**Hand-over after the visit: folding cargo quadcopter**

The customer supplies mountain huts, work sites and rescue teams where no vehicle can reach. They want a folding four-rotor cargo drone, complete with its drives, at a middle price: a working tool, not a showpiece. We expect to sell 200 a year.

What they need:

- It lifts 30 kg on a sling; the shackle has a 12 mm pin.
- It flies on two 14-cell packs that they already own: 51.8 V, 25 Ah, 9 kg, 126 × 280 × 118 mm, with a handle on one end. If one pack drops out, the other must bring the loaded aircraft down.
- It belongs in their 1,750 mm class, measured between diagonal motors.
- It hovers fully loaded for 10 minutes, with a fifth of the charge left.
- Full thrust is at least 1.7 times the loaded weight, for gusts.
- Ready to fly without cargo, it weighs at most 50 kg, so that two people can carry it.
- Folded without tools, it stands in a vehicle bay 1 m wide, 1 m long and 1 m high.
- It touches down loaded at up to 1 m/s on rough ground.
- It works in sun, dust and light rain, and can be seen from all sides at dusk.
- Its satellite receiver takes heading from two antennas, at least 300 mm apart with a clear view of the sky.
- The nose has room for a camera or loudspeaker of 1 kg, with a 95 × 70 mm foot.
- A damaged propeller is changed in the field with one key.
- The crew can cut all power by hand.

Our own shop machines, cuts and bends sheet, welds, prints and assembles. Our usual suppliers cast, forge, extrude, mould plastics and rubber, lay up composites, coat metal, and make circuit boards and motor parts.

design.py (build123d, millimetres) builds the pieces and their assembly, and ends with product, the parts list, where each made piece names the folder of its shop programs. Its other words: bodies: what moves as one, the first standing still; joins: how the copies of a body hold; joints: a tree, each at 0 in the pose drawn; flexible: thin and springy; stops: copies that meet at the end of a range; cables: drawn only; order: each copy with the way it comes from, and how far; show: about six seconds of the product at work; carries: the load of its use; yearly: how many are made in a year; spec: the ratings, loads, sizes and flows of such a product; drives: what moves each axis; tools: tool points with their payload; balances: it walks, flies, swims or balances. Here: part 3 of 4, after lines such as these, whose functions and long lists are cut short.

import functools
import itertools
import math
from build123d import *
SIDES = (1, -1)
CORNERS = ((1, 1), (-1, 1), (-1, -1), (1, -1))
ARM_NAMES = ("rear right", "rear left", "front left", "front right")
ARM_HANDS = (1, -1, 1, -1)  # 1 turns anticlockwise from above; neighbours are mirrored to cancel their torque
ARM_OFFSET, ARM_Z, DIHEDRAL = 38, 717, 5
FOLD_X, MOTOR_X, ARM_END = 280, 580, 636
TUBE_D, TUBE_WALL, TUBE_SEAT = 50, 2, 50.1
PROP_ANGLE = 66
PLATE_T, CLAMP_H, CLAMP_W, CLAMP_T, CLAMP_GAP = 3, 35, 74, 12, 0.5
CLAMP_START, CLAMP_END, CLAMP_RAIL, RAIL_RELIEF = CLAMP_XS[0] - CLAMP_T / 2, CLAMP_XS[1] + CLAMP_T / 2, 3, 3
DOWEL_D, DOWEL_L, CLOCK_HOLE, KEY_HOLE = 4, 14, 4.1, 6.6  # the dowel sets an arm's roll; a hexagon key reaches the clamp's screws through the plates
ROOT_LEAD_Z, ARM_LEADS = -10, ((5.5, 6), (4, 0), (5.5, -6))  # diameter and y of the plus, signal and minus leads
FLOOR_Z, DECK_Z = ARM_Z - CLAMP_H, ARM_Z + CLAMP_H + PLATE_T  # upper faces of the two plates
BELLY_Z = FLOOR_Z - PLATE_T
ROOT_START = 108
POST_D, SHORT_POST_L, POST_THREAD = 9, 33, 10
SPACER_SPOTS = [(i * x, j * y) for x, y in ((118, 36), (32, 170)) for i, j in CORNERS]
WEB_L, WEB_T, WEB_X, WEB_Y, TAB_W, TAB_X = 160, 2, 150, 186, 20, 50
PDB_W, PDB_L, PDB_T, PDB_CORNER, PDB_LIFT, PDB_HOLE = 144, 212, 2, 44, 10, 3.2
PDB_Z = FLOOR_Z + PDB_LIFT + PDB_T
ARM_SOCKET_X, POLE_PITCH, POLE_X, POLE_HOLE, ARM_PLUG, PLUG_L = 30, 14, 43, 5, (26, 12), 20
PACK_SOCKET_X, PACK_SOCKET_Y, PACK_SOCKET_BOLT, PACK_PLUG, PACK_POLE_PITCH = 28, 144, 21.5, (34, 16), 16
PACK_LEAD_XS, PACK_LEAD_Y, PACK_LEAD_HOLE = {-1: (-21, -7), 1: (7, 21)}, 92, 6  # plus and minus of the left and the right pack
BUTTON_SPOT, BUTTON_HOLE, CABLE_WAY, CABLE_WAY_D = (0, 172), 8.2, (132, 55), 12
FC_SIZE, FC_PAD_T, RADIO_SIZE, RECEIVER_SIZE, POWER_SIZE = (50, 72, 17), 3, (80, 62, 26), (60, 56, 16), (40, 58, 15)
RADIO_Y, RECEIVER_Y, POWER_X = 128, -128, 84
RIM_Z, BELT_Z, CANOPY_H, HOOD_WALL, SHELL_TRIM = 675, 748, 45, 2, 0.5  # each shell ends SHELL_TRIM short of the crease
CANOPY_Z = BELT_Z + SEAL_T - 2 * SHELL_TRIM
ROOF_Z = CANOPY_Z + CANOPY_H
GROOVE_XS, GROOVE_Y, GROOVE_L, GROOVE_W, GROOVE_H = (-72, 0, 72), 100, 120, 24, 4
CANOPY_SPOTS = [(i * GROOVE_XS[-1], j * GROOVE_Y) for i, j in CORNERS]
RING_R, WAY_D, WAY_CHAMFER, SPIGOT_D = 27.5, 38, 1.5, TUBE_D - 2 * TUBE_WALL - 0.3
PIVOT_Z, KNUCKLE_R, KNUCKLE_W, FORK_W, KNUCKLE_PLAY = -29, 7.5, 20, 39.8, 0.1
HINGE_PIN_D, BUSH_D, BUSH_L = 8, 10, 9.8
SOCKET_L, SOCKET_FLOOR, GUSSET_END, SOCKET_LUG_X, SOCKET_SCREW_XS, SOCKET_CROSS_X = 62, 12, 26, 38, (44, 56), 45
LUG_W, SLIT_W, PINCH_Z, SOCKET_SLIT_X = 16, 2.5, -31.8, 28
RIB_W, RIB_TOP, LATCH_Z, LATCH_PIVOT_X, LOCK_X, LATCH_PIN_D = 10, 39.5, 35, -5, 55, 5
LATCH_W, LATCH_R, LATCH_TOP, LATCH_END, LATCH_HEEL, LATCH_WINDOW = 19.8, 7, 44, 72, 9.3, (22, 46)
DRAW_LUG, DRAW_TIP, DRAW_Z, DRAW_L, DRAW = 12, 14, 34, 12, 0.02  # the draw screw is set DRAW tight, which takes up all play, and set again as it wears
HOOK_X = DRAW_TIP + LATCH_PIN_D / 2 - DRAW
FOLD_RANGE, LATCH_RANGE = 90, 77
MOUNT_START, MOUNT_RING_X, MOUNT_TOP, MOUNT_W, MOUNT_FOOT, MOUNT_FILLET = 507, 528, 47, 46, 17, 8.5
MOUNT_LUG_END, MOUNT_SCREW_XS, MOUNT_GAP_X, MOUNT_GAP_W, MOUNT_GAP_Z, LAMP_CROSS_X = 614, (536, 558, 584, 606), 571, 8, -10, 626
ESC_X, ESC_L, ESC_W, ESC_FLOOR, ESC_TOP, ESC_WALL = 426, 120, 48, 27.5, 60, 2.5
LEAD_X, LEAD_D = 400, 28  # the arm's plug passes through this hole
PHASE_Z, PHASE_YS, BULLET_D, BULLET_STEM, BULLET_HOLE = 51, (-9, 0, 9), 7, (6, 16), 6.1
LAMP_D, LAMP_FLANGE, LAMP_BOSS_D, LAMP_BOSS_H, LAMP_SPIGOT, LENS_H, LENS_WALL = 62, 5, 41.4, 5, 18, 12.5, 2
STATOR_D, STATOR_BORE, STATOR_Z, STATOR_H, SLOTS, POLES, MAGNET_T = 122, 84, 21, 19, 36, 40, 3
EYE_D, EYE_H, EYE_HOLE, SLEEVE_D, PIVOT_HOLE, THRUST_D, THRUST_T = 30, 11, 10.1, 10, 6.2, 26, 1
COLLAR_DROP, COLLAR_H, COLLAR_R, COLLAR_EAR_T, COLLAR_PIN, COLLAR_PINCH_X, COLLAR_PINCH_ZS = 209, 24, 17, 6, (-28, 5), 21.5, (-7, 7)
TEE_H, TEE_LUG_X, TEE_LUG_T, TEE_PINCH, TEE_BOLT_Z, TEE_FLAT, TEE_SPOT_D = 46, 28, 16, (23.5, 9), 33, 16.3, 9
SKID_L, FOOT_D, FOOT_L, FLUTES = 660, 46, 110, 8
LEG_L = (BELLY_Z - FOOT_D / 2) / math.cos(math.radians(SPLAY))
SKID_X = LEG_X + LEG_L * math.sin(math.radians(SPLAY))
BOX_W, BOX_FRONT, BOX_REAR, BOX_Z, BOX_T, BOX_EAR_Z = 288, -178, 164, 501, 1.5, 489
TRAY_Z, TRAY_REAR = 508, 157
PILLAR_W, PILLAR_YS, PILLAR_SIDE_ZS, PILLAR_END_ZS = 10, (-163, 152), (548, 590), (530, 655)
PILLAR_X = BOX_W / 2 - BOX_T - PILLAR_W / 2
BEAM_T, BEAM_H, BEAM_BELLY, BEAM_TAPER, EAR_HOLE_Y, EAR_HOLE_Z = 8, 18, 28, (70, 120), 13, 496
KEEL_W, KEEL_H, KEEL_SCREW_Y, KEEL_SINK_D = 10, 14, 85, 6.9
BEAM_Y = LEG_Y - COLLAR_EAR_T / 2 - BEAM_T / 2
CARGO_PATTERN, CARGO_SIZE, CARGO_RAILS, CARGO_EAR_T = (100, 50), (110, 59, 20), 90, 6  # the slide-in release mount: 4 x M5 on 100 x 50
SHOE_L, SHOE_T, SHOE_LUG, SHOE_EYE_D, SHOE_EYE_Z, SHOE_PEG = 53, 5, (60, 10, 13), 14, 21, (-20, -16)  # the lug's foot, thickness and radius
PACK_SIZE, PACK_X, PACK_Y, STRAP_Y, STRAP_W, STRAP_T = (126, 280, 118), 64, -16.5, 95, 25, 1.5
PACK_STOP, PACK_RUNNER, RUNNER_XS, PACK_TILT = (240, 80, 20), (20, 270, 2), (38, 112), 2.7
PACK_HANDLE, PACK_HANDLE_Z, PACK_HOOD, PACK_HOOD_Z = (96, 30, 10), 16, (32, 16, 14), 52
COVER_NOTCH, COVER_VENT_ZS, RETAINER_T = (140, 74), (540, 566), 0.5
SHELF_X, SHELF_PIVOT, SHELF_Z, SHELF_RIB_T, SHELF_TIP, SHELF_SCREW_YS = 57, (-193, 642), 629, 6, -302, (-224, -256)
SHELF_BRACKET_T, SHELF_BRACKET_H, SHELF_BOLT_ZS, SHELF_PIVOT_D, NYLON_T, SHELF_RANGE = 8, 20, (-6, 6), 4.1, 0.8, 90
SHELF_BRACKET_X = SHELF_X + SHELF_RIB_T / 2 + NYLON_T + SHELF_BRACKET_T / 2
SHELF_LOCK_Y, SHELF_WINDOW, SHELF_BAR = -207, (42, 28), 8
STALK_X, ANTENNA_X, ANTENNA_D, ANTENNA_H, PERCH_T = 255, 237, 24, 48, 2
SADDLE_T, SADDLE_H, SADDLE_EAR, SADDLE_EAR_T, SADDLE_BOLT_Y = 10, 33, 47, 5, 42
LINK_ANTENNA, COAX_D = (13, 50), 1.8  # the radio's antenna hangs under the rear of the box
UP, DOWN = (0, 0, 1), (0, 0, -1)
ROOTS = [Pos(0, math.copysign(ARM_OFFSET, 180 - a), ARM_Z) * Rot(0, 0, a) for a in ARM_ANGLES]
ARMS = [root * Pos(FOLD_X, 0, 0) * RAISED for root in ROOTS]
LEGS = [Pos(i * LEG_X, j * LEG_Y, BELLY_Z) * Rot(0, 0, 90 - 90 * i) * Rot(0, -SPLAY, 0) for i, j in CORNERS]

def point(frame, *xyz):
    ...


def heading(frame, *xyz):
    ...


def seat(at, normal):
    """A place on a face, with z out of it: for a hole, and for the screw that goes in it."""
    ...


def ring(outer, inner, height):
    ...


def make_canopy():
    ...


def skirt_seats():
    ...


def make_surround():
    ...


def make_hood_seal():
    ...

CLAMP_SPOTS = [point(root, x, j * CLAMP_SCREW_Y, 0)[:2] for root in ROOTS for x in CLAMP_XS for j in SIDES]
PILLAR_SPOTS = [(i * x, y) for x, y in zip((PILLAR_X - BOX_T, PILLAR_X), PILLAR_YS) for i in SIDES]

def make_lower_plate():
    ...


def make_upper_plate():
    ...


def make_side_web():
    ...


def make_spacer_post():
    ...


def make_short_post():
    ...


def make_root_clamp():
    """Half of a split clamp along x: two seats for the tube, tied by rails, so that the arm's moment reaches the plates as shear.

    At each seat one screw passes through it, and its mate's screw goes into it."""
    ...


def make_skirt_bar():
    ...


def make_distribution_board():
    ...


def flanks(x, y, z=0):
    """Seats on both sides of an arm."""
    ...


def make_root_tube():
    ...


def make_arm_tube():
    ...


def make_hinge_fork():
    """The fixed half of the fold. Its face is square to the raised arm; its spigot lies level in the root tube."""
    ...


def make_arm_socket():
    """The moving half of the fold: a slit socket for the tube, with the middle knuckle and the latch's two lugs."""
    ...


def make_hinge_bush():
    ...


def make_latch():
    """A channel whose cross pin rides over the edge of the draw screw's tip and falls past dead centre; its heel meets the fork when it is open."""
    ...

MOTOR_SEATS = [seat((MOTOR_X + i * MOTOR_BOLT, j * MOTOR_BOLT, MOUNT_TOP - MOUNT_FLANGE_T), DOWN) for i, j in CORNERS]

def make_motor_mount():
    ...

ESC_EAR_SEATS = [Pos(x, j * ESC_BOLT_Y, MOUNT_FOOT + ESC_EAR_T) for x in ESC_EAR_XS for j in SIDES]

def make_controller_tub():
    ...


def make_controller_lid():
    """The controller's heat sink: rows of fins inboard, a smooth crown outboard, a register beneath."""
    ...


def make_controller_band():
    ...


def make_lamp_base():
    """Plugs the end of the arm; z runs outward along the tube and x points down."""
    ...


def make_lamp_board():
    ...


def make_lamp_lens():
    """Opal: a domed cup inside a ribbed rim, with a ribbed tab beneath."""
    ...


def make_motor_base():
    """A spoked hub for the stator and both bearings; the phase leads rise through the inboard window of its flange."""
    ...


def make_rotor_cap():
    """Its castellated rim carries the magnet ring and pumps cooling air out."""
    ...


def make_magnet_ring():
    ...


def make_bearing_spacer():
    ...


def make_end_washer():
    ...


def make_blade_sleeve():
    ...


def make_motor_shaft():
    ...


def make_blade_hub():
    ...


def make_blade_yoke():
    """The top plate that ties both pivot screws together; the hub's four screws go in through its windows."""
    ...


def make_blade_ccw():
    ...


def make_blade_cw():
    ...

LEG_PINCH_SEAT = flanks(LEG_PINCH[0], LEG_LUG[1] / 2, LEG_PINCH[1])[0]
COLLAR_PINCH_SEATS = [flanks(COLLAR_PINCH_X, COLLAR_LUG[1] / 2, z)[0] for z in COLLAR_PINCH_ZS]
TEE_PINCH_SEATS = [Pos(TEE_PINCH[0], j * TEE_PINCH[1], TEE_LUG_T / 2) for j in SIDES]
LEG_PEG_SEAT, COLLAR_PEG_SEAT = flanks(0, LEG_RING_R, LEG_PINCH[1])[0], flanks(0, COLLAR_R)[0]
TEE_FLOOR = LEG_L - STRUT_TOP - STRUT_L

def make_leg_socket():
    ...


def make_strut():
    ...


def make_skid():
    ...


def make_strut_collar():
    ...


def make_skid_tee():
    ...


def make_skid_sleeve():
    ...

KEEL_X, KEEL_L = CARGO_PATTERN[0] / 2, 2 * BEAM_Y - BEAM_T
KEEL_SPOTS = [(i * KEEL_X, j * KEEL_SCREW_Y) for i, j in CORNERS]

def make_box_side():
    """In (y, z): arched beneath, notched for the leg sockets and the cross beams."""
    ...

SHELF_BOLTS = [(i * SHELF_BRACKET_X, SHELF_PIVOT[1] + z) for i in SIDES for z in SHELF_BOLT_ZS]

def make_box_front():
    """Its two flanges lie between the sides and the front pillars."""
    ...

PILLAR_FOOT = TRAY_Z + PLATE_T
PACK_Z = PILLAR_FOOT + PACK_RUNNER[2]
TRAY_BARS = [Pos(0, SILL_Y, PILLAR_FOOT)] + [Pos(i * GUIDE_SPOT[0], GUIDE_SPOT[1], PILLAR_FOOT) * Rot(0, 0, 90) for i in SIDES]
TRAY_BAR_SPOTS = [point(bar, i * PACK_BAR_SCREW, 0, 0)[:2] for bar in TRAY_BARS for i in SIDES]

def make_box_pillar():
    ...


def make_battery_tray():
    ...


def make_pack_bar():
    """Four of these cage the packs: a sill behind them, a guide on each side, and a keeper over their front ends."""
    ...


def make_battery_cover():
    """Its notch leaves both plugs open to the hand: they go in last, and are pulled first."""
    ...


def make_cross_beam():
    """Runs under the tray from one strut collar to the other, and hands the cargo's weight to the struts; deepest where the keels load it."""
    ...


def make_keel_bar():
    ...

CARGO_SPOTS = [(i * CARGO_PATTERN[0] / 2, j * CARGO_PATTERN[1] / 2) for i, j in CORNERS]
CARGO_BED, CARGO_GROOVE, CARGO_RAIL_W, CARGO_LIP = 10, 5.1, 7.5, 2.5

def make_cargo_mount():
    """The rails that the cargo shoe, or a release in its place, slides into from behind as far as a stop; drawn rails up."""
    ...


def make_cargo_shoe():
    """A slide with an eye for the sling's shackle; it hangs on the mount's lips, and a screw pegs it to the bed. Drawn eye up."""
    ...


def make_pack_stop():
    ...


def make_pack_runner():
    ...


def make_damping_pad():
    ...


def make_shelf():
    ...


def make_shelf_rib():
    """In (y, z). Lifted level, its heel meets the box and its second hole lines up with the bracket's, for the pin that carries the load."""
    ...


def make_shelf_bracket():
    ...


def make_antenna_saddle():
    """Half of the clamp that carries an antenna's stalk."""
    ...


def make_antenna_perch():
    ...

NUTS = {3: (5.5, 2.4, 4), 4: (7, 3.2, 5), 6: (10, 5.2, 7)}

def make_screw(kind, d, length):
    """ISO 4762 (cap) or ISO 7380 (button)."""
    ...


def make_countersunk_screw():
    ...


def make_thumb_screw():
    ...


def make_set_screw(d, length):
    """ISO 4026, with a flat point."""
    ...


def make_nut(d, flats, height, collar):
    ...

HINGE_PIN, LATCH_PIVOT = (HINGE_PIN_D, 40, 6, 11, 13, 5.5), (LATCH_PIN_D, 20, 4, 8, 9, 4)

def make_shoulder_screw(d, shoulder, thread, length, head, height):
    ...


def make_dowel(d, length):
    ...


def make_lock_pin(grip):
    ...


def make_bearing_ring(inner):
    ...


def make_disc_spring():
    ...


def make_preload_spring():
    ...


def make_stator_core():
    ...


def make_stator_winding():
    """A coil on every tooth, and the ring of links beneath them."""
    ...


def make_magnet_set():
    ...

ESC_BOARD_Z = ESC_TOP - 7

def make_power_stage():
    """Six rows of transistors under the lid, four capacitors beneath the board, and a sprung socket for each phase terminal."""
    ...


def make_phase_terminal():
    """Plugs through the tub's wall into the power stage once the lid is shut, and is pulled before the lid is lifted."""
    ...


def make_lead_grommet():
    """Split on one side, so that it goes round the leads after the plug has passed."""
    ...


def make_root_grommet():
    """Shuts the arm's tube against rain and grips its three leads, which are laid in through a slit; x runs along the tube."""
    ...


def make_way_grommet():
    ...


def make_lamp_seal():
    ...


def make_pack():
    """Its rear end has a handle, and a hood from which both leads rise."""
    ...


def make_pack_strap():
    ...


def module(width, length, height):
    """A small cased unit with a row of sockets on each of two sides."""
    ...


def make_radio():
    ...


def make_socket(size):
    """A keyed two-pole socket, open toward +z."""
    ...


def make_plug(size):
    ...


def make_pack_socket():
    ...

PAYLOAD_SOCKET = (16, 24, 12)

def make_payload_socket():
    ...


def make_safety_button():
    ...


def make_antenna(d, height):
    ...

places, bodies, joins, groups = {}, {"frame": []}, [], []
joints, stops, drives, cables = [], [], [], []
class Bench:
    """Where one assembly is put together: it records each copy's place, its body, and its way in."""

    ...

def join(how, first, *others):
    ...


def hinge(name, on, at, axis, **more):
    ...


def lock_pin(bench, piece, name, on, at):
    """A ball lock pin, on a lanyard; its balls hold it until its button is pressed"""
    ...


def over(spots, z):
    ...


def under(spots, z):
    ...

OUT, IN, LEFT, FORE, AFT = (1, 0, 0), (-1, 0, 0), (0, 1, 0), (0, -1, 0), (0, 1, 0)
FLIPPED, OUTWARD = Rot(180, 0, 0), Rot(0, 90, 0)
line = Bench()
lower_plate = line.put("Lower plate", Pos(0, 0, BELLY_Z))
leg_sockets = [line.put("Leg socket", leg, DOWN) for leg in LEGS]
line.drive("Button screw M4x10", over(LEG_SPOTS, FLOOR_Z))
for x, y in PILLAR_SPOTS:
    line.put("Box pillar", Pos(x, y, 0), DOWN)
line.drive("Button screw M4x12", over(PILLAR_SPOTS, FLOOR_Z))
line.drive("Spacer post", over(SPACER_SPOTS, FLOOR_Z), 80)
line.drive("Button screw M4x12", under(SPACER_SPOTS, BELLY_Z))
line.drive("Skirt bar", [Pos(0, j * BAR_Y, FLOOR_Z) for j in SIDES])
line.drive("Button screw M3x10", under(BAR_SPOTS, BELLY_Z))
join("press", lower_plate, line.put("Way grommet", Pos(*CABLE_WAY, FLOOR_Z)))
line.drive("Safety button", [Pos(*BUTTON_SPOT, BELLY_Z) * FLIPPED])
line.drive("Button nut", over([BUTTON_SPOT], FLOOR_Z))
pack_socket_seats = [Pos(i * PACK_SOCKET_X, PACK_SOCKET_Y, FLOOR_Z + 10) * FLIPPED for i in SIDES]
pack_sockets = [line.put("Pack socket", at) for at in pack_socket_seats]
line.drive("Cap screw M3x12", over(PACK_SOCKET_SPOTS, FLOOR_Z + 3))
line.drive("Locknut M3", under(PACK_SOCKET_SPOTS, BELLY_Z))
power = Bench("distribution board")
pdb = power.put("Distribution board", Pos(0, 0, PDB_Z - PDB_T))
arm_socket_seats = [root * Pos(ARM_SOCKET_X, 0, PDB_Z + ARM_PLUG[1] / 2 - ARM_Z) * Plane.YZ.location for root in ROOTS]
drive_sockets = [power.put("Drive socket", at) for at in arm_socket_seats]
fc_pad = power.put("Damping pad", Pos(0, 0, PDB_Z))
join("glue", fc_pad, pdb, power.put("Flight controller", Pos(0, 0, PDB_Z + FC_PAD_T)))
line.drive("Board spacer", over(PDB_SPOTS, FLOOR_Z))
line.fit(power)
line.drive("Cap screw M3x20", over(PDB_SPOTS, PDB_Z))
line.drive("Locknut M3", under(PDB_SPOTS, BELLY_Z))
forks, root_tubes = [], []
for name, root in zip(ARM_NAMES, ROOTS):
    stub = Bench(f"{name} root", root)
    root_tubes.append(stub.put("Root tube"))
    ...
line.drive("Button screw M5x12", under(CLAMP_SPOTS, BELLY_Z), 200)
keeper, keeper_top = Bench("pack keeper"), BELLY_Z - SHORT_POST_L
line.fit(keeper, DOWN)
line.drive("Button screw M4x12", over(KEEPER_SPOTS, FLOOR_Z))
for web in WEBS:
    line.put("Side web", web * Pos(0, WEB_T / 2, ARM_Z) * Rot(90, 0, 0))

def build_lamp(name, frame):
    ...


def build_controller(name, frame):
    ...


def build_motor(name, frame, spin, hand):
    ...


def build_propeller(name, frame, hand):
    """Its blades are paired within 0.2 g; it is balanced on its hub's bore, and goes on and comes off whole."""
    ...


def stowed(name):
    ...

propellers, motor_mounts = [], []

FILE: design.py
for name, frame, hand, fork in zip(ARM_NAMES, ARMS, ARM_HANDS, forks):
    body, motor_at, spin = f"{name} arm", frame * Pos(MOTOR_X, 0, MOUNT_TOP), Rot(0, 0, -hand * PROP_ANGLE)
    arm = Bench(body, frame, body)
    socket = arm.put("Arm socket")
    join("press", socket, *arm.drive("Hinge bush", flanks(0, KNUCKLE_W / 2 - BUSH_L, PIVOT_Z)))
    draw_screw, = arm.drive("Draw screw", [seat((DRAW_TIP - DRAW_L, 0, DRAW_Z), IN)])
    arm_tube = arm.put("Arm tube", way=OUT)
    arm.drive("Button screw M2.5x6", flanks(SOCKET_CROSS_X, RING_R))
    arm.drive("Cap screw M4x16", [flanks(x, LUG_W / 2, PINCH_Z)[0] for x in SOCKET_SCREW_XS])
    motor_mounts.append(arm.put("Motor mount", way=OUT, travel=150))
    esc, tub = build_controller(name, frame)
    arm.fit(esc)
    join("clamp", arm_tube, socket, motor_mounts[-1], tub, arm.put("Controller band", way=DOWN))
    arm.drive("Bright screw M3x14", ESC_EAR_SEATS, 20)
    arm.fit(build_lamp(name, frame * Pos(ARM_END, 0, 0) * OUTWARD), OUT)  # plugged onto its lead, whose slack goes back into the tube
    arm.drive("Bright screw M3x10", flanks(LAMP_CROSS_X, RING_R))
    arm.drive("Cap screw M4x16", [flanks(x, LUG_W / 2, PINCH_Z)[0] for x in MOUNT_SCREW_XS])
    arm.fit(build_motor(name, motor_at, spin, hand))
    arm.drive("Cap screw M4x14", MOTOR_SEATS)
    line.fit(arm, heading(frame, *OUT))

    fold = Bench(frame=frame)
    fold.drive("Hinge pin", flanks(0, FORK_W / 2, PIVOT_Z)[:1], 60)
    fold.drive("Locknut M6", flanks(0, HINGE_PIN[1] - FORK_W / 2, PIVOT_Z)[1:])
    lever = Bench(f"{name} lever", frame, f"{name} latch")
    latch, hook = lever.put("Latch"), lever.drive("Hook pin", flanks(HOOK_X, -LATCH_PIVOT[1] / 2, LATCH_Z)[:1])[0]
    join("press", latch, hook)
    fold.fit(lever)
    fold.drive("Latch pivot", flanks(LATCH_PIVOT_X, LATCH_W / 2, LATCH_Z)[:1], 40)
    fold.drive("Locknut M4", flanks(LATCH_PIVOT_X, LATCH_PIVOT[1] - LATCH_W / 2, LATCH_Z)[1:])
    lock = lock_pin(fold, "Lock pin", f"{name} lock pin", body, flanks(LOCK_X, LATCH_W / 2, LATCH_Z)[0])
    line.steps += fold.steps
    propellers += build_propeller(name, motor_at * spin, hand)

    hinge(f"{name} fold", "frame", frame * Pos(0, 0, PIVOT_Z), LEFT, range=(0, FOLD_RANGE), holds_by=[hook, draw_screw],
          after={f"{name} latch": LATCH_RANGE, **stowed(name)})
    hinge(f"{name} latch", "frame", frame * Pos(LATCH_PIVOT_X, 0, LATCH_Z), (0, -1, 0), range=(0, LATCH_RANGE), holds_by=[lock, latch])
    stops += [{"joint": f"{name} fold", "at": at, "between": [socket, fork]} for at in (0, FOLD_RANGE)]
    stops += [{"joint": f"{name} latch", "at": 0, "between": [latch, socket]}, {"joint": f"{name} latch", "at": LATCH_RANGE, "between": [latch, fork]}]

# Each arm's plug has come in through its root tube. Its grommet goes round the leads, and it is plugged in; both are within reach of the hatch.
for root, root_tube, socket, at in zip(ROOTS, root_tubes, drive_sockets, arm_socket_seats):
    join("press", root_tube, line.put("Root grommet", root * Pos(ROOT_START, 0, 0), heading(root, *IN), 12))
    join("press", socket, *line.drive("Plug", [at * Pos(0, 0, PLUG_L)], 12))

# Upper deck.
deck = Bench("upper deck")
upper_plate = deck.put("Upper plate", Pos(0, 0, DECK_Z - PLATE_T))
deck.drive("Short post", over(CANOPY_SPOTS, DECK_Z), 40)
deck.drive("Button screw M4x12", under(CANOPY_SPOTS, DECK_Z - PLATE_T))
line.fit(deck)
line.drive("Button screw M4x12", over(SPACER_SPOTS, DECK_Z))
line.drive("Button screw M5x12", over(CLAMP_SPOTS, DECK_Z))
# The four modules stick to the deck by double-sided tape.
join("glue", upper_plate, line.put("Radio", Pos(0, RADIO_Y, DECK_Z)), line.put("Position receiver", Pos(0, RECEIVER_Y, DECK_Z)),
     line.put("Power module", Pos(-POWER_X, 0, DECK_Z)), line.put("CAN hub", Pos(POWER_X, 0, DECK_Z)))

def build_stalk(mast, foot, antenna):
    top, antenna_x = foot + SHORT_POST_L, ANTENNA_X - STALK_X
    mast.put("Short post", Pos(0, 0, foot))
    mast.put("Antenna perch", Pos(0, 0, top))
    mast.drive("Button screw M4x10", [Pos(0, 0, top + PERCH_T)])
    mast.put(antenna, Pos(antenna_x, 0, top + PERCH_T))
    mast.drive("Antenna nut", under([(antenna_x, 0)], top), 14)
    return mast


# Battery box, shelf and cargo mount.
box = Bench("box front")
shell = box.put("Box front")
join("glue", shell, box.put("Pack stop", Pos(0, BOX_FRONT + BOX_T, PACK_Z + PACK_SIZE[2] / 2) * Rot(-90, 0, 0), (0, 1, 0), 400))
for i in SIDES:
    box.put("Shelf bracket", Pos(i * SHELF_BRACKET_X, 0, 0), (0, -1, 0))
box.drive("Button screw M3x6", [seat((x, BOX_FRONT + BOX_T, z), (0, 1, 0)) for x, z in SHELF_BOLTS])
shelf = Bench("shelf", body="shelf")
shelf.put("Shelf", Pos(0, 0, SHELF_Z))
ribs = [shelf.put("Shelf rib", Pos(i * SHELF_X, 0, 0)) for i in SIDES]
shelf_screws = shelf.drive("Button screw M3x8", under([(i * SHELF_X, y) for i in SIDES for y in SHELF_SCREW_YS], SHELF_Z))
box.fit(shelf, (0, -1, 0))
shelf_seats = [seat((i * SHELF_BRACKET_X, *SHELF_PIVOT), (i, 0, 0)) for i in SIDES]
for at in shelf_seats:
    box.put("Nylon washer M4", at * Pos(0, 0, -SHELF_BRACKET_T / 2 - NYLON_T))
box.drive("Button screw M4x22", [at * Pos(0, 0, SHELF_BRACKET_T / 2) for at in shelf_seats])
inside_rib = [at * Pos(0, 0, -SHELF_BRACKET_T / 2 - NYLON_T - SHELF_RIB_T) * FLIPPED for at in shelf_seats]
box.drive("Nylon washer M4", inside_rib)
box.drive("Locknut M4", [at * Pos(0, 0, NYLON_T) for at in inside_rib])
shelf_pin_seat = seat((SHELF_BRACKET_X + SHELF_BRACKET_T / 2, SHELF_LOCK_Y, SHELF_PIVOT[1]), OUT)
shelf_pin = lock_pin(box, "Shelf pin", "shelf pin", "frame", shelf_pin_seat)
hinge("shelf", "frame", Pos(0, *SHELF_PIVOT), OUT, range=(0, SHELF_RANGE), holds_by=[shelf_pin, ribs[0]])
stops += [{"joint": "shelf", "at": 0, "between": [ribs[0], shell]}, {"joint": "shelf", "at": SHELF_RANGE, "between": [shelf_screws[0], shell]}]
line.fit(box, DOWN, 200)
for i in SIDES:
    line.put("Box side", Pos(i * (BOX_W - BOX_T) / 2, 0, 0), DOWN, 200)
line.drive("Button screw M3x8", [seat((i * BOX_W / 2, y, z), (i, 0, 0)) for i in SIDES for y in PILLAR_YS for z in PILLAR_SIDE_ZS])

floor = Bench("box floor")
keels = floor.drive("Keel bar", [Pos(i * KEEL_X, 0, TRAY_Z) for i in SIDES])
for j in SIDES:
    floor.put("Cross beam", Pos(0, j * BEAM_Y + BEAM_T / 2, 0) * Rot(90, 0, 0), (0, j, 0))
floor.drive("Cap screw M5x20", [seat((i * KEEL_X, j * (BEAM_Y + BEAM_T / 2), TRAY_Z - KEEL_H / 2), (0, j, 0)) for i, j in CORNERS])
tray = floor.put("Battery tray", Pos(0, 0, TRAY_Z))
floor.drive("Countersunk screw M3x10", over(KEEL_SPOTS, PILLAR_FOOT - 0.09))
join("glue", tray, *floor.drive("Pack runner", [Pos(i * x, PACK_Y, PILLAR_FOOT) for i in SIDES for x in RUNNER_XS]))  # on double-sided tape
floor.drive("Pack bar", TRAY_BARS)
floor.drive("Button screw M4x12", under(TRAY_BAR_SPOTS, TRAY_Z))
join("press", tray, floor.put("Way grommet", Pos(*CABLE_WAY, PILLAR_FOOT)))
cargo = Pos(0, 0, TRAY_Z - KEEL_H) * FLIPPED
floor.put("Cargo mount", cargo, DOWN)
floor.drive("Cap screw M5x16", under(CARGO_SPOTS, TRAY_Z - KEEL_H - CARGO_EAR_T))
join("glue", keels[0], floor.put("Payload socket", Pos(KEEL_X + (KEEL_W + PAYLOAD_SOCKET[0]) / 2, CABLE_WAY[1], TRAY_Z - KEEL_H), OUT))
line.fit(floor, DOWN)
mast_spot = (PILLAR_X, PILLAR_YS[1])
line.drive("Button screw M4x12", under([spot for spot in PILLAR_SPOTS if spot != mast_spot], TRAY_Z))
link_mast = Pos(*mast_spot, TRAY_Z) * FLIPPED
line.drive("Stud M4x16", [link_mast * Pos(0, 0, (16 - PLATE_T) / 2)])
line.fit(build_stalk(Bench("link antenna", link_mast), 0, "Link antenna"), DOWN)
shoe_at = cargo * Pos(0, 0, CARGO_BED + CARGO_GROOVE - SHOE_T)
shoe = line.put("Cargo shoe", shoe_at, path=[[0, CARGO_SIZE[1] + 1, 0], [0, 0, -60]])
line.drive("Cap screw M5x10", [shoe_at * Pos(*SHOE_PEG, SHOE_T)])

# Landing gear.
tees = []
for (i, j), leg, leg_socket in zip(CORNERS, LEGS, leg_sockets):
    gear = Bench(f"leg {len(tees) + 1}", leg)
    foot, collar_at = Pos(0, 0, -LEG_L), Pos(0, 0, -COLLAR_DROP)
    strut = gear.put("Strut", foot * Pos(0, 0, TEE_FLOOR))
    tees.append(gear.put("Skid tee", foot, DOWN))
    gear.drive("Button screw M4x40", [foot * flanks(0, TEE_FLAT, TEE_BOLT_Z)[0]], 50)
    gear.drive("Locknut M4", [foot * flanks(0, TEE_FLAT, TEE_BOLT_Z)[1]])
    join("clamp", strut, leg_socket, gear.put("Strut collar", collar_at, UP, 230))
    line.fit(gear, heading(leg, *DOWN))
    line.drive("Button screw M4x6", [leg * LEG_PEG_SEAT])
    line.drive("Cap screw M4x14", [leg * LEG_PINCH_SEAT])
    line.drive("Button screw M3x6", [leg * collar_at * COLLAR_PEG_SEAT])
    line.drive("Cap screw M5x14", [leg * collar_at * flanks(COLLAR_PIN[0], COLLAR_EAR_T / 2, COLLAR_PIN[1])[i != j]])
    line.drive("Bright screw M3x12", [leg * collar_at * at for at in COLLAR_PINCH_SEATS])
for i in SIDES:
    axis = Pos(i * SKID_X, 0, FOOT_D / 2)
    skid = line.put("Skid", axis * seat((0, -SKID_L / 2, 0), (0, 1, 0)), (0, -1, 0), SKID_L)
    join("clamp", skid, *[tee for tee, corner in zip(tees, CORNERS) if corner[0] == i])
    join("press", skid, *[line.put("Skid sleeve", axis * seat((0, j * (SKID_L / 2 + 2), 0), (0, -j, 0)), (0, j, 0)) for j in SIDES])
line.drive("Cap screw M3x16", [leg * Pos(0, 0, -LEG_L) * at for leg in LEGS for at in TEE_PINCH_SEATS], 20)

# Hood and antennas.
surround = line.put("Surround", Pos(0, 0, BELT_Z))
line.drive("Button screw M3x10", [Pos(0, 0, BELT_Z) * at for at in skirt_seats()])
join("glue", surround, line.put("Hood seal", Pos(0, 0, BELT_Z - SHELL_TRIM)))
for name, root, root_tube in list(zip(ARM_NAMES, ROOTS, root_tubes))[2:]:
    mast = Bench(f"{name} antenna", root * Pos(STALK_X, 0, 0))
    saddle = mast.put("Antenna saddle")
    mast.drive("Stud M4x16", [Pos(0, 0, TUBE_D / 2 + 16)])  # its tip bears on the tube
    line.fit(build_stalk(mast, SADDLE_H, "Antenna"))
    join("clamp", root_tube, saddle, line.put("Antenna saddle", mast.frame * FLIPPED, DOWN, 40))
    line.drive("Cap screw M3x12", [mast.frame * half * Pos(0, SADDLE_BOLT_Y, CLAMP_GAP + SADDLE_EAR_T) for half in (Location(), FLIPPED)])
line.put("Canopy", Pos(0, 0, CANOPY_Z), path=[[0, 0, 22], [0, 12, 0], [0, 0, 100]])  # up, back and away: no lead passes through it
line.drive("Nylon washer M4", over(CANOPY_SPOTS, ROOF_Z - GROOVE_H))
line.drive("Button screw M4x10", over(CANOPY_SPOTS, ROOF_Z - GROOVE_H + NYLON_T))
line.steps += propellers

# Packs: each slides in nose down over the sill and under the keeper, and drops behind the sill.
packs = [line.put("Battery pack", Pos(i * PACK_X, PACK_Y, PACK_Z), heading(Rot(PACK_TILT, 0, 0), *AFT), 400,
                  turn={"at": [0, PACK_Y - PACK_SIZE[1] / 2, PACK_Z], "axis": OUT, "angle": PACK_TILT}) for i in SIDES]
join("tie", line.put("Pack strap", Pos(0, STRAP_Y, TRAY_Z), in_place="threaded"), *packs)  # closed by hook and loop
door = Bench("cover", Pos(0, TRAY_REAR + RETAINER_T + WEB_T, 0))
door.put("Battery cover", Rot(90, 0, 0), AFT)
thumb_seats = [seat((i * PILLAR_X, 0, z), AFT) for i in SIDES for z in PILLAR_END_ZS]
door.drive("Thumb screw", thumb_seats)
door.drive("Retaining washer", [at * Pos(0, 0, -WEB_T) * FLIPPED for at in thumb_seats])
line.fit(door, AFT)
for socket, at in zip(pack_sockets, pack_socket_seats):
    join("press", socket, line.put("Pack plug", at * Pos(0, 0, PLUG_L), path=[[0, 0, -12], [0, 80, 0]]))


# ---------------------------------------------------------------- wiring

def cable(d, finish, *ways):
    """Each way is a body, a frame, and the points of the cable in that frame with its direction there."""
    cables.append({"d": d, "finish": finish, "through": [[body, point(frame, *at), heading(frame, *Vector(to).normalized())] for body, frame, *marks in ways for at, to in marks]})


def deck_cable(d, finish, *marks):
    cable(d, finish, ("frame", Location(), *marks))


RED, BLACK, GREY, LANYARD = "red rubber", "black rubber", "grey rubber", "black fabric"
AWG = {6: 8.3, 8: 6.3}  # across the insulation
# Both packs, plugs and sockets are wired alike: plus lies toward -x, at the key.
for i in SIDES:
    for pole, finish, lead_x in zip((-1, 1), (RED, BLACK), PACK_LEAD_XS[i]):
        x, pack_x = [i * middle + pole * PACK_POLE_PITCH / 2 for middle in (PACK_SOCKET_X, PACK_X)]
        deck_cable(AWG[6], finish, ((pack_x, PACK_Y + (PACK_SIZE[1] + PACK_HOOD[1]) / 2, PACK_Z + PACK_HOOD_Z + PACK_HOOD[2]), UP),
                   ((x, PACK_SOCKET_Y, FLOOR_Z + 10 - 2 * PLUG_L), UP))
        deck_cable(AWG[6], finish, ((x, PACK_SOCKET_Y, FLOOR_Z + 10), UP),
                   (((x + lead_x) / 2, (PACK_SOCKET_Y + PACK_LEAD_Y) / 2, PDB_Z + 28), (lead_x - x, PACK_LEAD_Y - PACK_SOCKET_Y, 0)), ((lead_x, PACK_LEAD_Y, PDB_Z), DOWN))
for name, root, frame in zip(ARM_NAMES, ROOTS, ARMS):
    body, plug_end, plug_z = f"{name} arm", ARM_SOCKET_X + 2 * PLUG_L, PDB_Z + ARM_PLUG[1] / 2 - ARM_Z
    # The leads lie in waves, which give the 45 mm that the fold draws out. A corrugated conduit, tied to them at both ends, shields them
    # across the fold; it slides in the bores, and pushes them back as the arm is raised.
    conduit = [((FOLD_X - 65, 0), (FOLD_X - 28, 0)), ((20, 0), (45, 0))]
    cable(20, "black plastic", ("frame", root, *[((u, 0, z), OUT) for u, z in conduit[0]]), (body, frame, *[((u, 0, z), OUT) for u, z in conduit[1]]))
    for (d, y), finish, x in zip(ARM_LEADS, (RED, GREY, BLACK), (LEAD_X, LEAD_X - 3, LEAD_X)):
        in_root = [(plug_end, plug_z), (ROOT_START - 6, ROOT_LEAD_Z), (ROOT_START + 3, ROOT_LEAD_Z), (ROOT_START + 58, 16), *conduit[0]]
        in_arm = [*conduit[1], *[(85 + 51 * k, 16 * (-1) ** k) for k in range(6)], (x - 22, -4)]
        cable(d, finish, ("frame", root, *[((u, y, z), OUT) for u, z in in_root]),
              (body, frame, *[((u, y, z), OUT) for u, z in in_arm], ((x, y, 18), UP), ((x, y, ESC_BOARD_Z), UP)))
    for y in PHASE_YS:
        cable(AWG[8], BLACK, (body, frame, ((ESC_X + ESC_L / 2 + 18, y, PHASE_Z), OUT), ((MOTOR_X - 65.5, y, PHASE_Z), OUT),
                              ((MOTOR_X - 48, y, MOUNT_TOP + STATOR_Z - 6), (1, 0, 2))))
    for y, finish in ((1, RED), (-1, BLACK)):
        slack = [((LEAD_X + 50 + 30 * k, y, 14 * (-1) ** k), OUT) for k in range(5)]
        cable(1.5, finish, (body, frame, ((LEAD_X + 6, y, ESC_BOARD_Z), DOWN), ((LEAD_X + 6, y, 15), DOWN), ((LEAD_X + 21, y, 0), OUT), *slack,
                            ((ARM_END - 30, y, 0), OUT), ((ARM_END + LAMP_FLANGE + LAMP_BOSS_H, 0, -y), OUT)))
    cable(1, LANYARD, (f"{name} lock pin", frame, ((LOCK_X, LATCH_W / 2 + 5, LATCH_Z - 5), (0, 1, -1))),
          (body, frame, ((SOCKET_CROSS_X + 1, RING_R + 1, 2), DOWN)))
shelf_side, (shelf_y, shelf_z) = SHELF_BRACKET_X + SHELF_BRACKET_T / 2, SHELF_PIVOT
cable(1, LANYARD, ("shelf pin", Location(), ((shelf_side + 5, SHELF_LOCK_Y, shelf_z - 5), DOWN)),
      ("frame", Location(), ((shelf_side + 4, shelf_y - 7, shelf_z - 22), AFT), ((shelf_side + 1, shelf_y, shelf_z - 4), UP)))
FC_Z, PORT_Z, PORT_X = PDB_Z + FC_PAD_T + FC_SIZE[2] / 2, DECK_Z + 8, POWER_X - POWER_SIZE[0] / 2
POWER_HEADER, SIGNAL_HEADER, PAYLOAD_HEADER, HEADER_PITCH = (-46, -22), (0, -62), (46, 34), 2.5
for k, finish in enumerate((RED, BLACK, "yellow rubber")):
    x, y = POWER_HEADER[0], POWER_HEADER[1] + k * HEADER_PITCH
    deck_cable(2, finish, ((x, y, PDB_Z), UP), ((x, y, PORT_Z - 12), UP), ((x - 12, y, PORT_Z), IN), ((-PORT_X, y, PORT_Z), IN))
for i in SIDES:
    deck_cable(4, "white rubber", ((i * FC_SIZE[0] / 2, 8, FC_Z), (i, 0, 0)), ((i * 39, 8, FC_Z + 14), UP), ((i * 39, 8, PORT_Z - 14), UP), ((i * 53, 8, PORT_Z), (i, 0, 0)), ((i * PORT_X, 8, PORT_Z), (i, 0, 0)))
for j, y in ((1, RADIO_Y - RADIO_SIZE[1] / 2), (-1, RECEIVER_Y + RECEIVER_SIZE[1] / 2)):
    deck_cable(4, "white rubber", ((14, j * FC_SIZE[1] / 2, FC_Z), (0, j, 0)), ((14, j * 50, FC_Z + 14), UP), ((14, j * 50, PORT_Z - 14), UP), ((14, j * 64, PORT_Z), (0, j, 0)), ((14, y, PORT_Z), (0, j, 0)))
RADIO_FRONT, RECEIVER_REAR, (WAY_X, WAY_Y) = RADIO_Y - RADIO_SIZE[1] / 2, RECEIVER_Y + RECEIVER_SIZE[1] / 2, CABLE_WAY
for k, finish in ((0, "yellow rubber"), (3, BLACK)):
    deck_cable(2, finish, ((-POWER_X - k, POWER_SIZE[1] / 2, PORT_Z), AFT), ((-56, 62 + k, PORT_Z), OUT), ((-28 - k, RADIO_FRONT, PORT_Z), AFT))
deck_cable(3, GREY, ((0, -FC_SIZE[1] / 2, FC_Z), FORE), ((0, SIGNAL_HEADER[1] + 11.5, FC_Z), FORE), ((*SIGNAL_HEADER, PDB_Z), DOWN))
for i in SIDES:
    deck_cable(1.5, GREY, ((2 * i, BUTTON_SPOT[1], BELLY_Z + 19), UP), ((2 * i, 145, 732), FORE), ((2 * i, 70, 732), FORE), ((2 * i, FC_SIZE[1] / 2, FC_Z), FORE))
deck_cable(4, GREY, ((*PAYLOAD_HEADER, PDB_Z), UP), ((85, 48, 735), (4, 1, 0)), ((WAY_X, WAY_Y - 1.5, FLOOR_Z + 6), DOWN), ((WAY_X, WAY_Y - 1.5, TRAY_Z - 2), DOWN),
           ((WAY_X - 14, WAY_Y - 1.5, TRAY_Z - 16), IN), ((KEEL_X + KEEL_W / 2 + PAYLOAD_SOCKET[0], WAY_Y, TRAY_Z - 8), IN))
link_x, link_y, link_z = point(link_mast, ANTENNA_X - STALK_X, 0, SHORT_POST_L + PERCH_T - 12)
deck_cable(COAX_D, BLACK, ((28, RADIO_FRONT, PORT_Z), FORE), ((28, 82, PORT_Z), FORE), ((46, 62, 744), OUT), ((105, 60, 740), OUT),
           ((WAY_X, WAY_Y + 2.5, 710), DOWN), ((WAY_X, WAY_Y + 2.5, TRAY_Z - 8), DOWN), ((WAY_X, WAY_Y + 18, link_z), AFT), ((WAY_X - 4, BEAM_Y + 6, link_z), AFT),
           ((link_x, link_y - 8, link_z + 8), AFT), ((link_x, link_y, link_z), DOWN))
# Each position antenna's lead runs along its root tube, through the surround's notch, round the clamp and up the hatch.
for i, root in zip((-1, 1), ROOTS[2:]):
    on_tube = TUBE_D / 2 + 1
    cable(COAX_D, BLACK, ("frame", root, ((ANTENNA_X, 0, SADDLE_H + SHORT_POST_L + PERCH_T - 12), DOWN), ((ANTENNA_X, 0, on_tube + 7), DOWN),
                          ((ANTENNA_X - 7, 0, on_tube), IN), ((CLAMP_END + 18, 0, on_tube), IN), ((CLAMP_END + 7, i * 12, on_tube), (0, i, 0)),
                          ((CLAMP_END + 7, i * 32, on_tube), (0, i, 0)), ((CLAMP_END - 5, i * 44, on_tube), IN), ((CLAMP_START, i * 44, on_tube), IN)),
          ("frame", Location(), ((i * 60, -60, ARM_Z + on_tube), (-i, 0, 0)), ((i * 24, RECEIVER_REAR + 14, PORT_Z), FORE), ((i * 24, RECEIVER_REAR, PORT_Z), FORE)))


if __name__ == "__main__":
    assembly = Compound(children=[
        *[place * piece for piece in [make_lower_plate()] for place in places["Lower plate"]],  # Lower plate
        *[place * piece for piece in [make_leg_socket()] for place in places["Leg socket"]],  # Leg socket
        *[place * piece for piece in [make_box_pillar()] for place in places["Box pillar"]],  # Box pillar
        *[place * piece for piece in [make_spacer_post()] for place in places["Spacer post"]],  # Spacer post
        *[place * piece for piece in [make_skirt_bar()] for place in places["Skirt bar"]],  # Skirt bar
        *[place * piece for piece in [make_distribution_board()] for place in places["Distribution board"]],  # Distribution board
        *[place * piece for piece in [make_damping_pad()] for place in places["Damping pad"]],  # Damping pad
        *[place * piece for piece in [make_root_tube()] for place in places["Root tube"]],  # Root tube
        *[place * piece for piece in [make_hinge_fork()] for place in places["Hinge fork"]],  # Hinge fork
        *[place * piece for piece in [make_root_clamp()] for place in places["Root clamp"]],  # Root clamp
        *[place * piece for piece in [make_side_web()] for place in places["Side web"]],  # Side web
        *[place * piece for piece in [make_upper_plate()] for place in places["Upper plate"]],  # Upper plate
        *[place * piece for piece in [make_short_post()] for place in places["Short post"]],  # Short post
        *[place * piece for piece in [make_box_front()] for place in places["Box front"]],  # Box front
        *[place * piece for piece in [make_pack_stop()] for place in places["Pack stop"]],  # Pack stop
        *[place * piece for piece in [make_shelf_bracket()] for place in places["Shelf bracket"]],  # Shelf bracket
        *[place * piece for piece in [make_shelf()] for place in places["Shelf"]],  # Shelf
        *[place * piece for piece in [make_shelf_rib()] for place in places["Shelf rib"]],  # Shelf rib
        *[place * piece for piece in [make_box_side()] for place in places["Box side"]],  # Box side
        *[place * piece for piece in [make_keel_bar()] for place in places["Keel bar"]],  # Keel bar
        *[place * piece for piece in [make_cross_beam()] for place in places["Cross beam"]],  # Cross beam
        *[place * piece for piece in [make_battery_tray()] for place in places["Battery tray"]],  # Battery tray
        *[place * piece for piece in [make_pack_runner()] for place in places["Pack runner"]],  # Pack runner
        *[place * piece for piece in [make_pack_bar()] for place in places["Pack bar"]],  # Pack bar
        *[place * piece for piece in [make_cargo_mount()] for place in places["Cargo mount"]],  # Cargo mount
        *[place * piece for piece in [make_cargo_shoe()] for place in places["Cargo shoe"]],  # Cargo shoe
        *[place * piece for piece in [make_strut()] for place in places["Strut"]],  # Strut
        *[place * piece for piece in [make_skid_tee()] for place in places["Skid tee"]],  # Skid tee
        *[place * piece for piece in [make_strut_collar()] for place in places["Strut collar"]],  # Strut collar
        *[place * piece for piece in [make_skid()] for place in places["Skid"]],  # Skid
        *[place * piece for piece in [make_skid_sleeve()] for place in places["Skid sleeve"]],  # Skid sleeve
        *[place * piece for piece in [make_surround()] for place in places["Surround"]],  # Surround
        *[place * piece for piece in [make_hood_seal()] for place in places["Hood seal"]],  # Hood seal
        *[place * piece for piece in [make_antenna_saddle()] for place in places["Antenna saddle"]],  # Antenna saddle
        *[place * piece for piece in [make_antenna_perch()] for place in places["Antenna perch"]],  # Antenna perch
        *[place * piece for piece in [make_canopy()] for place in places["Canopy"]],  # Canopy
        *[place * piece for piece in [make_arm_socket()] for place in places["Arm socket"]],  # Arm socket
        *[place * piece for piece in [make_hinge_bush()] for place in places["Hinge bush"]],  # Hinge bush
        *[place * piece for piece in [make_arm_tube()] for place in places["Arm tube"]],  # Arm tube
        *[place * piece for piece in [make_motor_mount()] for place in places["Motor mount"]],  # Motor mount
        *[place * piece for piece in [make_lamp_base()] for place in places["Lamp base"]],  # Lamp base
        *[place * piece for piece in [make_lamp_board()] for place in places["Lamp board"]],  # Lamp board
        *[place * piece for piece in [make_lamp_lens()] for place in places["Lamp lens"]],  # Lamp lens
        *[place * piece for piece in [make_controller_lid()] for place in places["Controller lid"]],  # Controller lid
        *[place * piece for piece in [make_controller_tub()] for place in places["Controller tub"]],  # Controller tub
        *[place * piece for piece in [make_controller_band()] for place in places["Controller band"]],  # Controller band
        *[place * piece for piece in [make_rotor_cap()] for place in places["Rotor cap"]],  # Rotor cap
        *[place * piece for piece in [make_motor_shaft()] for place in places["Motor shaft"]],  # Motor shaft
        *[place * piece for piece in [make_magnet_ring()] for place in places["Magnet ring"]],  # Magnet ring
        *[place * piece for piece in [make_motor_base()] for place in places["Motor base"]],  # Motor base
        *[place * piece for piece in [make_bearing_spacer()] for place in places["Bearing spacer"]],  # Bearing spacer
        *[place * piece for piece in [make_end_washer()] for place in places["End washer"]],  # End washer
        *[place * piece for piece in [make_latch()] for place in places["Latch"]],  # Latch
        *[place * piece for piece in [make_blade_hub()] for place in places["Blade hub"]],  # Blade hub
        *[place * piece for piece in [make_blade_sleeve()] for place in places["Blade sleeve"]],  # Blade sleeve
        *[place * piece for piece in [make_blade_ccw()] for place in places["Blade CCW"]],  # Blade CCW
        *[place * piece for piece in [make_blade_yoke()] for place in places["Blade yoke"]],  # Blade yoke
        *[place * piece for piece in [make_blade_cw()] for place in places["Blade CW"]],  # Blade CW
        *[place * piece for piece in [make_battery_cover()] for place in places["Battery cover"]],  # Battery cover
        *[place * piece for piece in [make_pack_socket()] for place in places["Pack socket"]],  # Pack socket
        *[place * piece for piece in [make_socket(ARM_PLUG)] for place in places["Drive socket"]],  # Drive socket
        *[place * piece for piece in [make_payload_socket()] for place in places["Payload socket"]],  # Payload socket
        *[place * piece for piece in [make_safety_button()] for place in places["Safety button"]],  # Safety button
        *[place * piece for piece in [make_nut(8, 13, 4, 4)] for place in places["Button nut"]],  # Button nut
        *[place * piece for piece in [module(*FC_SIZE)] for place in places["Flight controller"]],  # Flight controller
        *[place * piece for piece in [ring(7, 3.2, PDB_LIFT)] for place in places["Board spacer"]],  # Board spacer
        *[place * piece for piece in [make_plug(ARM_PLUG)] for place in places["Plug"]],  # Plug
        *[place * piece for piece in [make_plug(PACK_PLUG)] for place in places["Pack plug"]],  # Pack plug
        *[place * piece for piece in [make_root_grommet()] for place in places["Root grommet"]],  # Root grommet
        *[place * piece for piece in [make_radio()] for place in places["Radio"]],  # Radio
        *[place * piece for piece in [module(*RECEIVER_SIZE)] for place in places["Position receiver"]],  # Position receiver
        *[place * piece for piece in [module(*POWER_SIZE)] for place in places["Power module"]],  # Power module
        *[place * piece for piece in [module(*POWER_SIZE)] for place in places["CAN hub"]],  # CAN hub
        *[place * piece for piece in [ring(9, 4.3, NYLON_T)] for place in places["Nylon washer M4"]],  # Nylon washer M4
        *[place * piece for piece in [make_countersunk_screw()] for place in places["Countersunk screw M3x10"]],  # Countersunk screw M3x10
        *[place * piece for piece in [make_set_screw(4, 16)] for place in places["Stud M4x16"]],  # Stud M4x16

        *[place * piece for piece in [make_antenna(ANTENNA_D, ANTENNA_H)] for place in places["Antenna"]],  # Antenna
        *[place * piece for piece in [make_antenna(*LINK_ANTENNA)] for place in places["Link antenna"]],  # Link antenna
        *[place * piece for piece in [make_nut(6, 10, 3.2, 3.2)] for place in places["Antenna nut"]],  # Antenna nut
        *[place * piece for piece in [make_way_grommet()] for place in places["Way grommet"]],  # Way grommet
        *[place * piece for piece in [make_dowel(DOWEL_D, DOWEL_L)] for place in places["Dowel 4x14"]],  # Dowel 4x14
        *[place * piece for piece in [make_dowel(LATCH_PIN_D, LATCH_PIVOT[1])] for place in places["Hook pin"]],  # Hook pin
        *[place * piece for piece in [make_set_screw(6, DRAW_L)] for place in places["Draw screw"]],  # Draw screw
        *[place * piece for piece in [make_lamp_seal()] for place in places["Lamp seal"]],  # Lamp seal
        *[place * piece for piece in [make_power_stage()] for place in places["Power stage"]],  # Power stage
        *[place * piece for piece in [make_lead_grommet()] for place in places["Lead grommet"]],  # Lead grommet
        *[place * piece for piece in [make_phase_terminal()] for place in places["Phase terminal"]],  # Phase terminal
        *[place * piece for piece in [make_magnet_set()] for place in places["Magnet set"]],  # Magnet set
        *[place * piece for piece in [make_bearing_ring(inner=False)] for place in places["Bearing outer ring"]],  # Bearing outer ring
        *[place * piece for piece in [make_bearing_ring(inner=True)] for place in places["Bearing inner ring"]],  # Bearing inner ring
        *[place * piece for piece in [make_stator_core()] for place in places["Stator core"]],  # Stator core
        *[place * piece for piece in [make_stator_winding()] for place in places["Stator winding"]],  # Stator winding
        *[place * piece for piece in [make_preload_spring()] for place in places["Preload spring"]],  # Preload spring
        *[place * piece for piece in [make_shoulder_screw(*HINGE_PIN)] for place in places["Hinge pin"]],  # Hinge pin
        *[place * piece for piece in [make_shoulder_screw(*LATCH_PIVOT)] for place in places["Latch pivot"]],  # Latch pivot
        *[place * piece for piece in [make_lock_pin(20)] for place in places["Lock pin"]],  # Lock pin
        *[place * piece for piece in [make_lock_pin(15)] for place in places["Shelf pin"]],  # Shelf pin
        *[place * piece for piece in [ring(THRUST_D, SLEEVE_D + 0.2, THRUST_T)] for place in places["Thrust washer"]],  # Thrust washer
        *[place * piece for piece in [make_disc_spring()] for place in places["Disc spring"]],  # Disc spring
        *[place * piece for piece in [make_pack()] for place in places["Battery pack"]],  # Battery pack
        *[place * piece for piece in [make_pack_strap()] for place in places["Pack strap"]],  # Pack strap
        *[place * piece for piece in [make_thumb_screw()] for place in places["Thumb screw"]],  # Thumb screw
        *[place * piece for piece in [ring(7, 3, RETAINER_T)] for place in places["Retaining washer"]],  # Retaining washer
        *[place * piece for piece in [make_screw("button", 3, 10)] for place in places["Bright screw M3x10"]],  # Bright screw M3x10
        *[place * piece for piece in [make_screw("cap", 3, 12)] for place in places["Bright screw M3x12"]],  # Bright screw M3x12
        *[place * piece for piece in [make_screw("cap", 3, 14)] for place in places["Bright screw M3x14"]],  # Bright screw M3x14
        *[place * piece for piece in [make_screw("cap", 4, 20)] for place in places["Bright screw M4x20"]],  # Bright screw M4x20
        *[place * piece for piece in [make_screw("button", 2.5, 6)] for place in places["Button screw M2.5x6"]],  # Button screw M2.5x6
        *[place * piece for piece in [make_screw("button", 3, 10)] for place in places["Button screw M3x10"]],  # Button screw M3x10
        *[place * piece for piece in [make_screw("button", 3, 6)] for place in places["Button screw M3x6"]],  # Button screw M3x6
        *[place * piece for piece in [make_screw("button", 3, 8)] for place in places["Button screw M3x8"]],  # Button screw M3x8
        *[place * piece for piece in [make_screw("button", 4, 10)] for place in places["Button screw M4x10"]],  # Button screw M4x10
        *[place * piece for piece in [make_screw("button", 4, 12)] for place in places["Button screw M4x12"]],  # Button screw M4x12
        *[place * piece for piece in [make_screw("button", 4, 22)] for place in places["Button screw M4x22"]],  # Button screw M4x22
        *[place * piece for piece in [make_screw("button", 4, 40)] for place in places["Button screw M4x40"]],  # Button screw M4x40
        *[place * piece for piece in [make_screw("button", 4, 6)] for place in places["Button screw M4x6"]],  # Button screw M4x6
        *[place * piece for piece in [make_screw("button", 5, 12)] for place in places["Button screw M5x12"]],  # Button screw M5x12
        *[place * piece for piece in [make_screw("cap", 2.5, 6)] for place in places["Cap screw M2.5x6"]],  # Cap screw M2.5x6
        *[place * piece for piece in [make_screw("cap", 3, 12)] for place in places["Cap screw M3x12"]],  # Cap screw M3x12
        *[place * piece for piece in [make_screw("cap", 3, 16)] for place in places["Cap screw M3x16"]],  # Cap screw M3x16
        *[place * piece for piece in [make_screw("cap", 3, 20)] for place in places["Cap screw M3x20"]],  # Cap screw M3x20
        *[place * piece for piece in [make_screw("cap", 3, 8)] for place in places["Cap screw M3x8"]],  # Cap screw M3x8
        *[place * piece for piece in [make_screw("cap", 4, 14)] for place in places["Cap screw M4x14"]],  # Cap screw M4x14
        *[place * piece for piece in [make_screw("cap", 4, 16)] for place in places["Cap screw M4x16"]],  # Cap screw M4x16
        *[place * piece for piece in [make_screw("cap", 5, 10)] for place in places["Cap screw M5x10"]],  # Cap screw M5x10
        *[place * piece for piece in [make_screw("cap", 5, 14)] for place in places["Cap screw M5x14"]],  # Cap screw M5x14
        *[place * piece for piece in [make_screw("cap", 5, 16)] for place in places["Cap screw M5x16"]],  # Cap screw M5x16
        *[place * piece for piece in [make_screw("cap", 5, 20)] for place in places["Cap screw M5x20"]],  # Cap screw M5x20
        *[place * piece for piece in [make_screw("cap", 5, 30)] for place in places["Cap screw M5x30"]],  # Cap screw M5x30
        *[place * piece for piece in [make_screw("cap", 6, 16)] for place in places["Cap screw M6x16"]],  # Cap screw M6x16
        *[place * piece for piece in [make_screw("cap", 6, 25)] for place in places["Cap screw M6x25"]],  # Cap screw M6x25
        *[place * piece for piece in [make_nut(3, *NUTS[3])] for place in places["Locknut M3"]],  # Locknut M3
        *[place * piece for piece in [make_nut(4, *NUTS[4])] for place in places["Locknut M4"]],  # Locknut M4
        *[place * piece for piece in [make_nut(6, *NUTS[6])] for place in places["Locknut M6"]],  # Locknut M6
    ])

ALLOY = "aluminium 6061-T6"
BLACK_ALLOY = {"material": ALLOY, "finish": "#222325 anodised aluminium"}
STRONG_ALLOY = {"material": "aluminium 7075-T6", "finish": "#222325 anodised aluminium"}
GREY_ALLOY = {"material": ALLOY, "finish": "#46474a anodised aluminium"}
FRAME_TUBE = {**STRONG_ALLOY, "finish": "#38393b anodised aluminium"}
FRAME_PLATE = {"material": ALLOY, "finish": "#3a3b3d anodised aluminium"}
CARBON_PLATE = {"material": "phenolic laminate", "finish": "#3a3b3d plastic"}
CARBON_NYLON = {"material": "PA6-GF30", "finish": "#4a4b4e plastic"}
STATOR = "frameless motor stator 122 x 19, 36 slots, 85 rpm/V, 52 V 2500 W"
ANTENNA_STUD = [{"male": True, "d": 6, "pitch": 0.75, "from": [0, 0, 0], "to": [0, 0, -12]}]


def each_arm(joint, value):
    return {f"{name} {joint}": value for name in ARM_NAMES}


product = {
    "name": "Folding cargo quadcopter",
    "yearly": 200,
    "pieces": {
        "Lower plate": {"folder": "lower_plate", **FRAME_PLATE},
        "Leg socket": {"folder": "leg_socket", **BLACK_ALLOY},
        "Box pillar": {"folder": "box_pillar", **BLACK_ALLOY},
        "Spacer post": {"folder": "spacer_post", "material": ALLOY, "finish": "#b3202a anodised aluminium"},
        "Skirt bar": {"folder": "skirt_bar", **BLACK_ALLOY},
        "Distribution board": {"folder": "distribution_board", "material": "FR4", "finish": "black plastic"},
        "Damping pad": {"folder": "damping_pad", "material": "foam", "finish": "black foam"},
        "Root tube": {"folder": "root_tube", **FRAME_TUBE},
        "Hinge fork": {"folder": "hinge_fork", **STRONG_ALLOY},
        "Root clamp": {"folder": "root_clamp", **STRONG_ALLOY},
        "Side web": {"folder": "side_web", **FRAME_PLATE},
        "Upper plate": {"folder": "upper_plate", **FRAME_PLATE},
        "Short post": {"folder": "short_post", **BLACK_ALLOY},
        "Box front": {"folder": "box_front", "material": "aluminium 5052-H32", "finish": "#48494b paint"},
        "Pack stop": {"folder": "pack_stop", "material": "foam", "finish": "black foam"},
        "Shelf bracket": {"folder": "shelf_bracket", **BLACK_ALLOY},
        "Shelf": {"folder": "shelf", **CARBON_PLATE},
        "Shelf rib": {"folder": "shelf_rib", **BLACK_ALLOY},
        "Box side": {"folder": "box_side", "material": "aluminium 5052-H32", "finish": "#48494b paint"},
        "Keel bar": {"folder": "keel_bar", **BLACK_ALLOY},
        "Cross beam": {"folder": "cross_beam", **BLACK_ALLOY},
        "Battery tray": {"folder": "battery_tray", **FRAME_PLATE},
        "Pack runner": {"folder": "pack_runner", "material": "PET", "finish": "white plastic"},
        "Pack bar": {"folder": "pack_bar", **BLACK_ALLOY},
        "Cargo mount": {"folder": "cargo_mount", **BLACK_ALLOY},
        "Cargo shoe": {"folder": "cargo_shoe", **BLACK_ALLOY},
        "Strut": {"folder": "strut", **FRAME_TUBE},
        "Skid tee": {"folder": "skid_tee", **BLACK_ALLOY},
        "Strut collar": {"folder": "strut_collar", **BLACK_ALLOY},
        "Skid": {"folder": "skid", **FRAME_TUBE},
        "Skid sleeve": {"folder": "skid_sleeve", "material": "rubber EPDM", "finish": "#38393a rubber"},
        "Surround": {"folder": "surround", "material": "ASA", "finish": "#f5222b plastic"},
        "Hood seal": {"folder": "hood_seal", "material": "foam", "finish": "#d01e27 foam"},
        "Antenna saddle": {"folder": "antenna_saddle", **BLACK_ALLOY},
        "Antenna perch": {"folder": "antenna_perch", **CARBON_PLATE},
        "Canopy": {"folder": "canopy", "material": "ASA", "finish": "#f5222b plastic"},
        "Arm socket": {"folder": "arm_socket", **STRONG_ALLOY},
        "Hinge bush": {"folder": "hinge_bush", "material": "phosphor bronze", "finish": "bronze"},
        "Arm tube": {"folder": "arm_tube", **FRAME_TUBE},
        "Motor mount": {"folder": "motor_mount", **BLACK_ALLOY},
        "Lamp base": {"folder": "lamp_base", "material": ALLOY, "finish": "aluminium"},
        "Lamp board": {"folder": "lamp_board", "material": "FR4", "finish": "white plastic"},
        "Lamp lens": {"folder": "lamp_lens", "material": "PC", "finish": "#f2f3f5 plastic"},
        "Controller lid": {"folder": "controller_lid", "material": ALLOY, "finish": "#77797c anodised aluminium"},
        "Controller tub": {"folder": "controller_tub", **BLACK_ALLOY},
        "Controller band": {"folder": "controller_band", **BLACK_ALLOY},
        "Rotor cap": {"folder": "rotor_cap", **GREY_ALLOY},
        "Motor shaft": {"folder": "motor_shaft", "material": "stainless steel 420", "finish": "stainless steel"},
        "Magnet ring": {"folder": "magnet_ring", "material": "mild steel S235", "finish": "#3b3c3e paint"},
        "Motor base": {"folder": "motor_base", **GREY_ALLOY},
        "Bearing spacer": {"folder": "bearing_spacer", "material": ALLOY, "finish": "aluminium"},
        "End washer": {"folder": "end_washer", "material": "stainless steel 303", "finish": "stainless steel"},
        "Latch": {"folder": "latch", **STRONG_ALLOY},
        "Blade hub": {"folder": "blade_hub", **STRONG_ALLOY},
        "Blade sleeve": {"folder": "blade_sleeve", "material": "stainless steel 303", "finish": "stainless steel"},
        "Blade CCW": {"folder": "blade_ccw", **CARBON_NYLON},
        "Blade yoke": {"folder": "blade_yoke", **BLACK_ALLOY},
        "Blade CW": {"folder": "blade_cw", **CARBON_NYLON},
        "Battery cover": {"folder": "battery_cover", **CARBON_PLATE},
        "Pack socket": {"bought": "keyed anti-spark panel socket, 2 poles 10 mm, 250 A, 400 A for 30 s", "finish": "#e8b21a plastic", "material": "PA6", "grams": 36},
        "Pack plug": {"bought": "keyed anti-spark cable plug, 2 poles 10 mm, 250 A, 400 A for 30 s", "finish": "#e8b21a plastic", "material": "PA6", "grams": 34},
        "Payload socket": {"bought": "keyed, sealed socket on an adhesive base, 4 poles 3 A", "finish": "black plastic", "material": "PA6", "grams": 8},
        "Safety button": {"bought": "sealed push button 8 mm, 1 A, with two solder tags", "finish": "red plastic", "grams": 4,
                          "threads": [{"male": True, "d": 8, "pitch": 0.75, "from": [0, 0, 0], "to": [0, 0, -14]}]},
        "Button nut": {"bought": "ISO4035 M8x0.75", "finish": "blackened steel"},
        "Drive socket": {"bought": "right-angle board socket, 2 poles 7 mm 150 A and 5 signal pins", "finish": "#e8b21a plastic", "material": "PA6", "grams": 18},
        "Flight controller": {"bought": "flight controller 5 V 2 W, with three inertial units and two barometers", "finish": "black plastic", "grams": 87},
        "Board spacer": {"bought": "nylon spacer 7 x 3.2 x 10", "finish": "white plastic", "material": "PA6", "grams": 0.4},
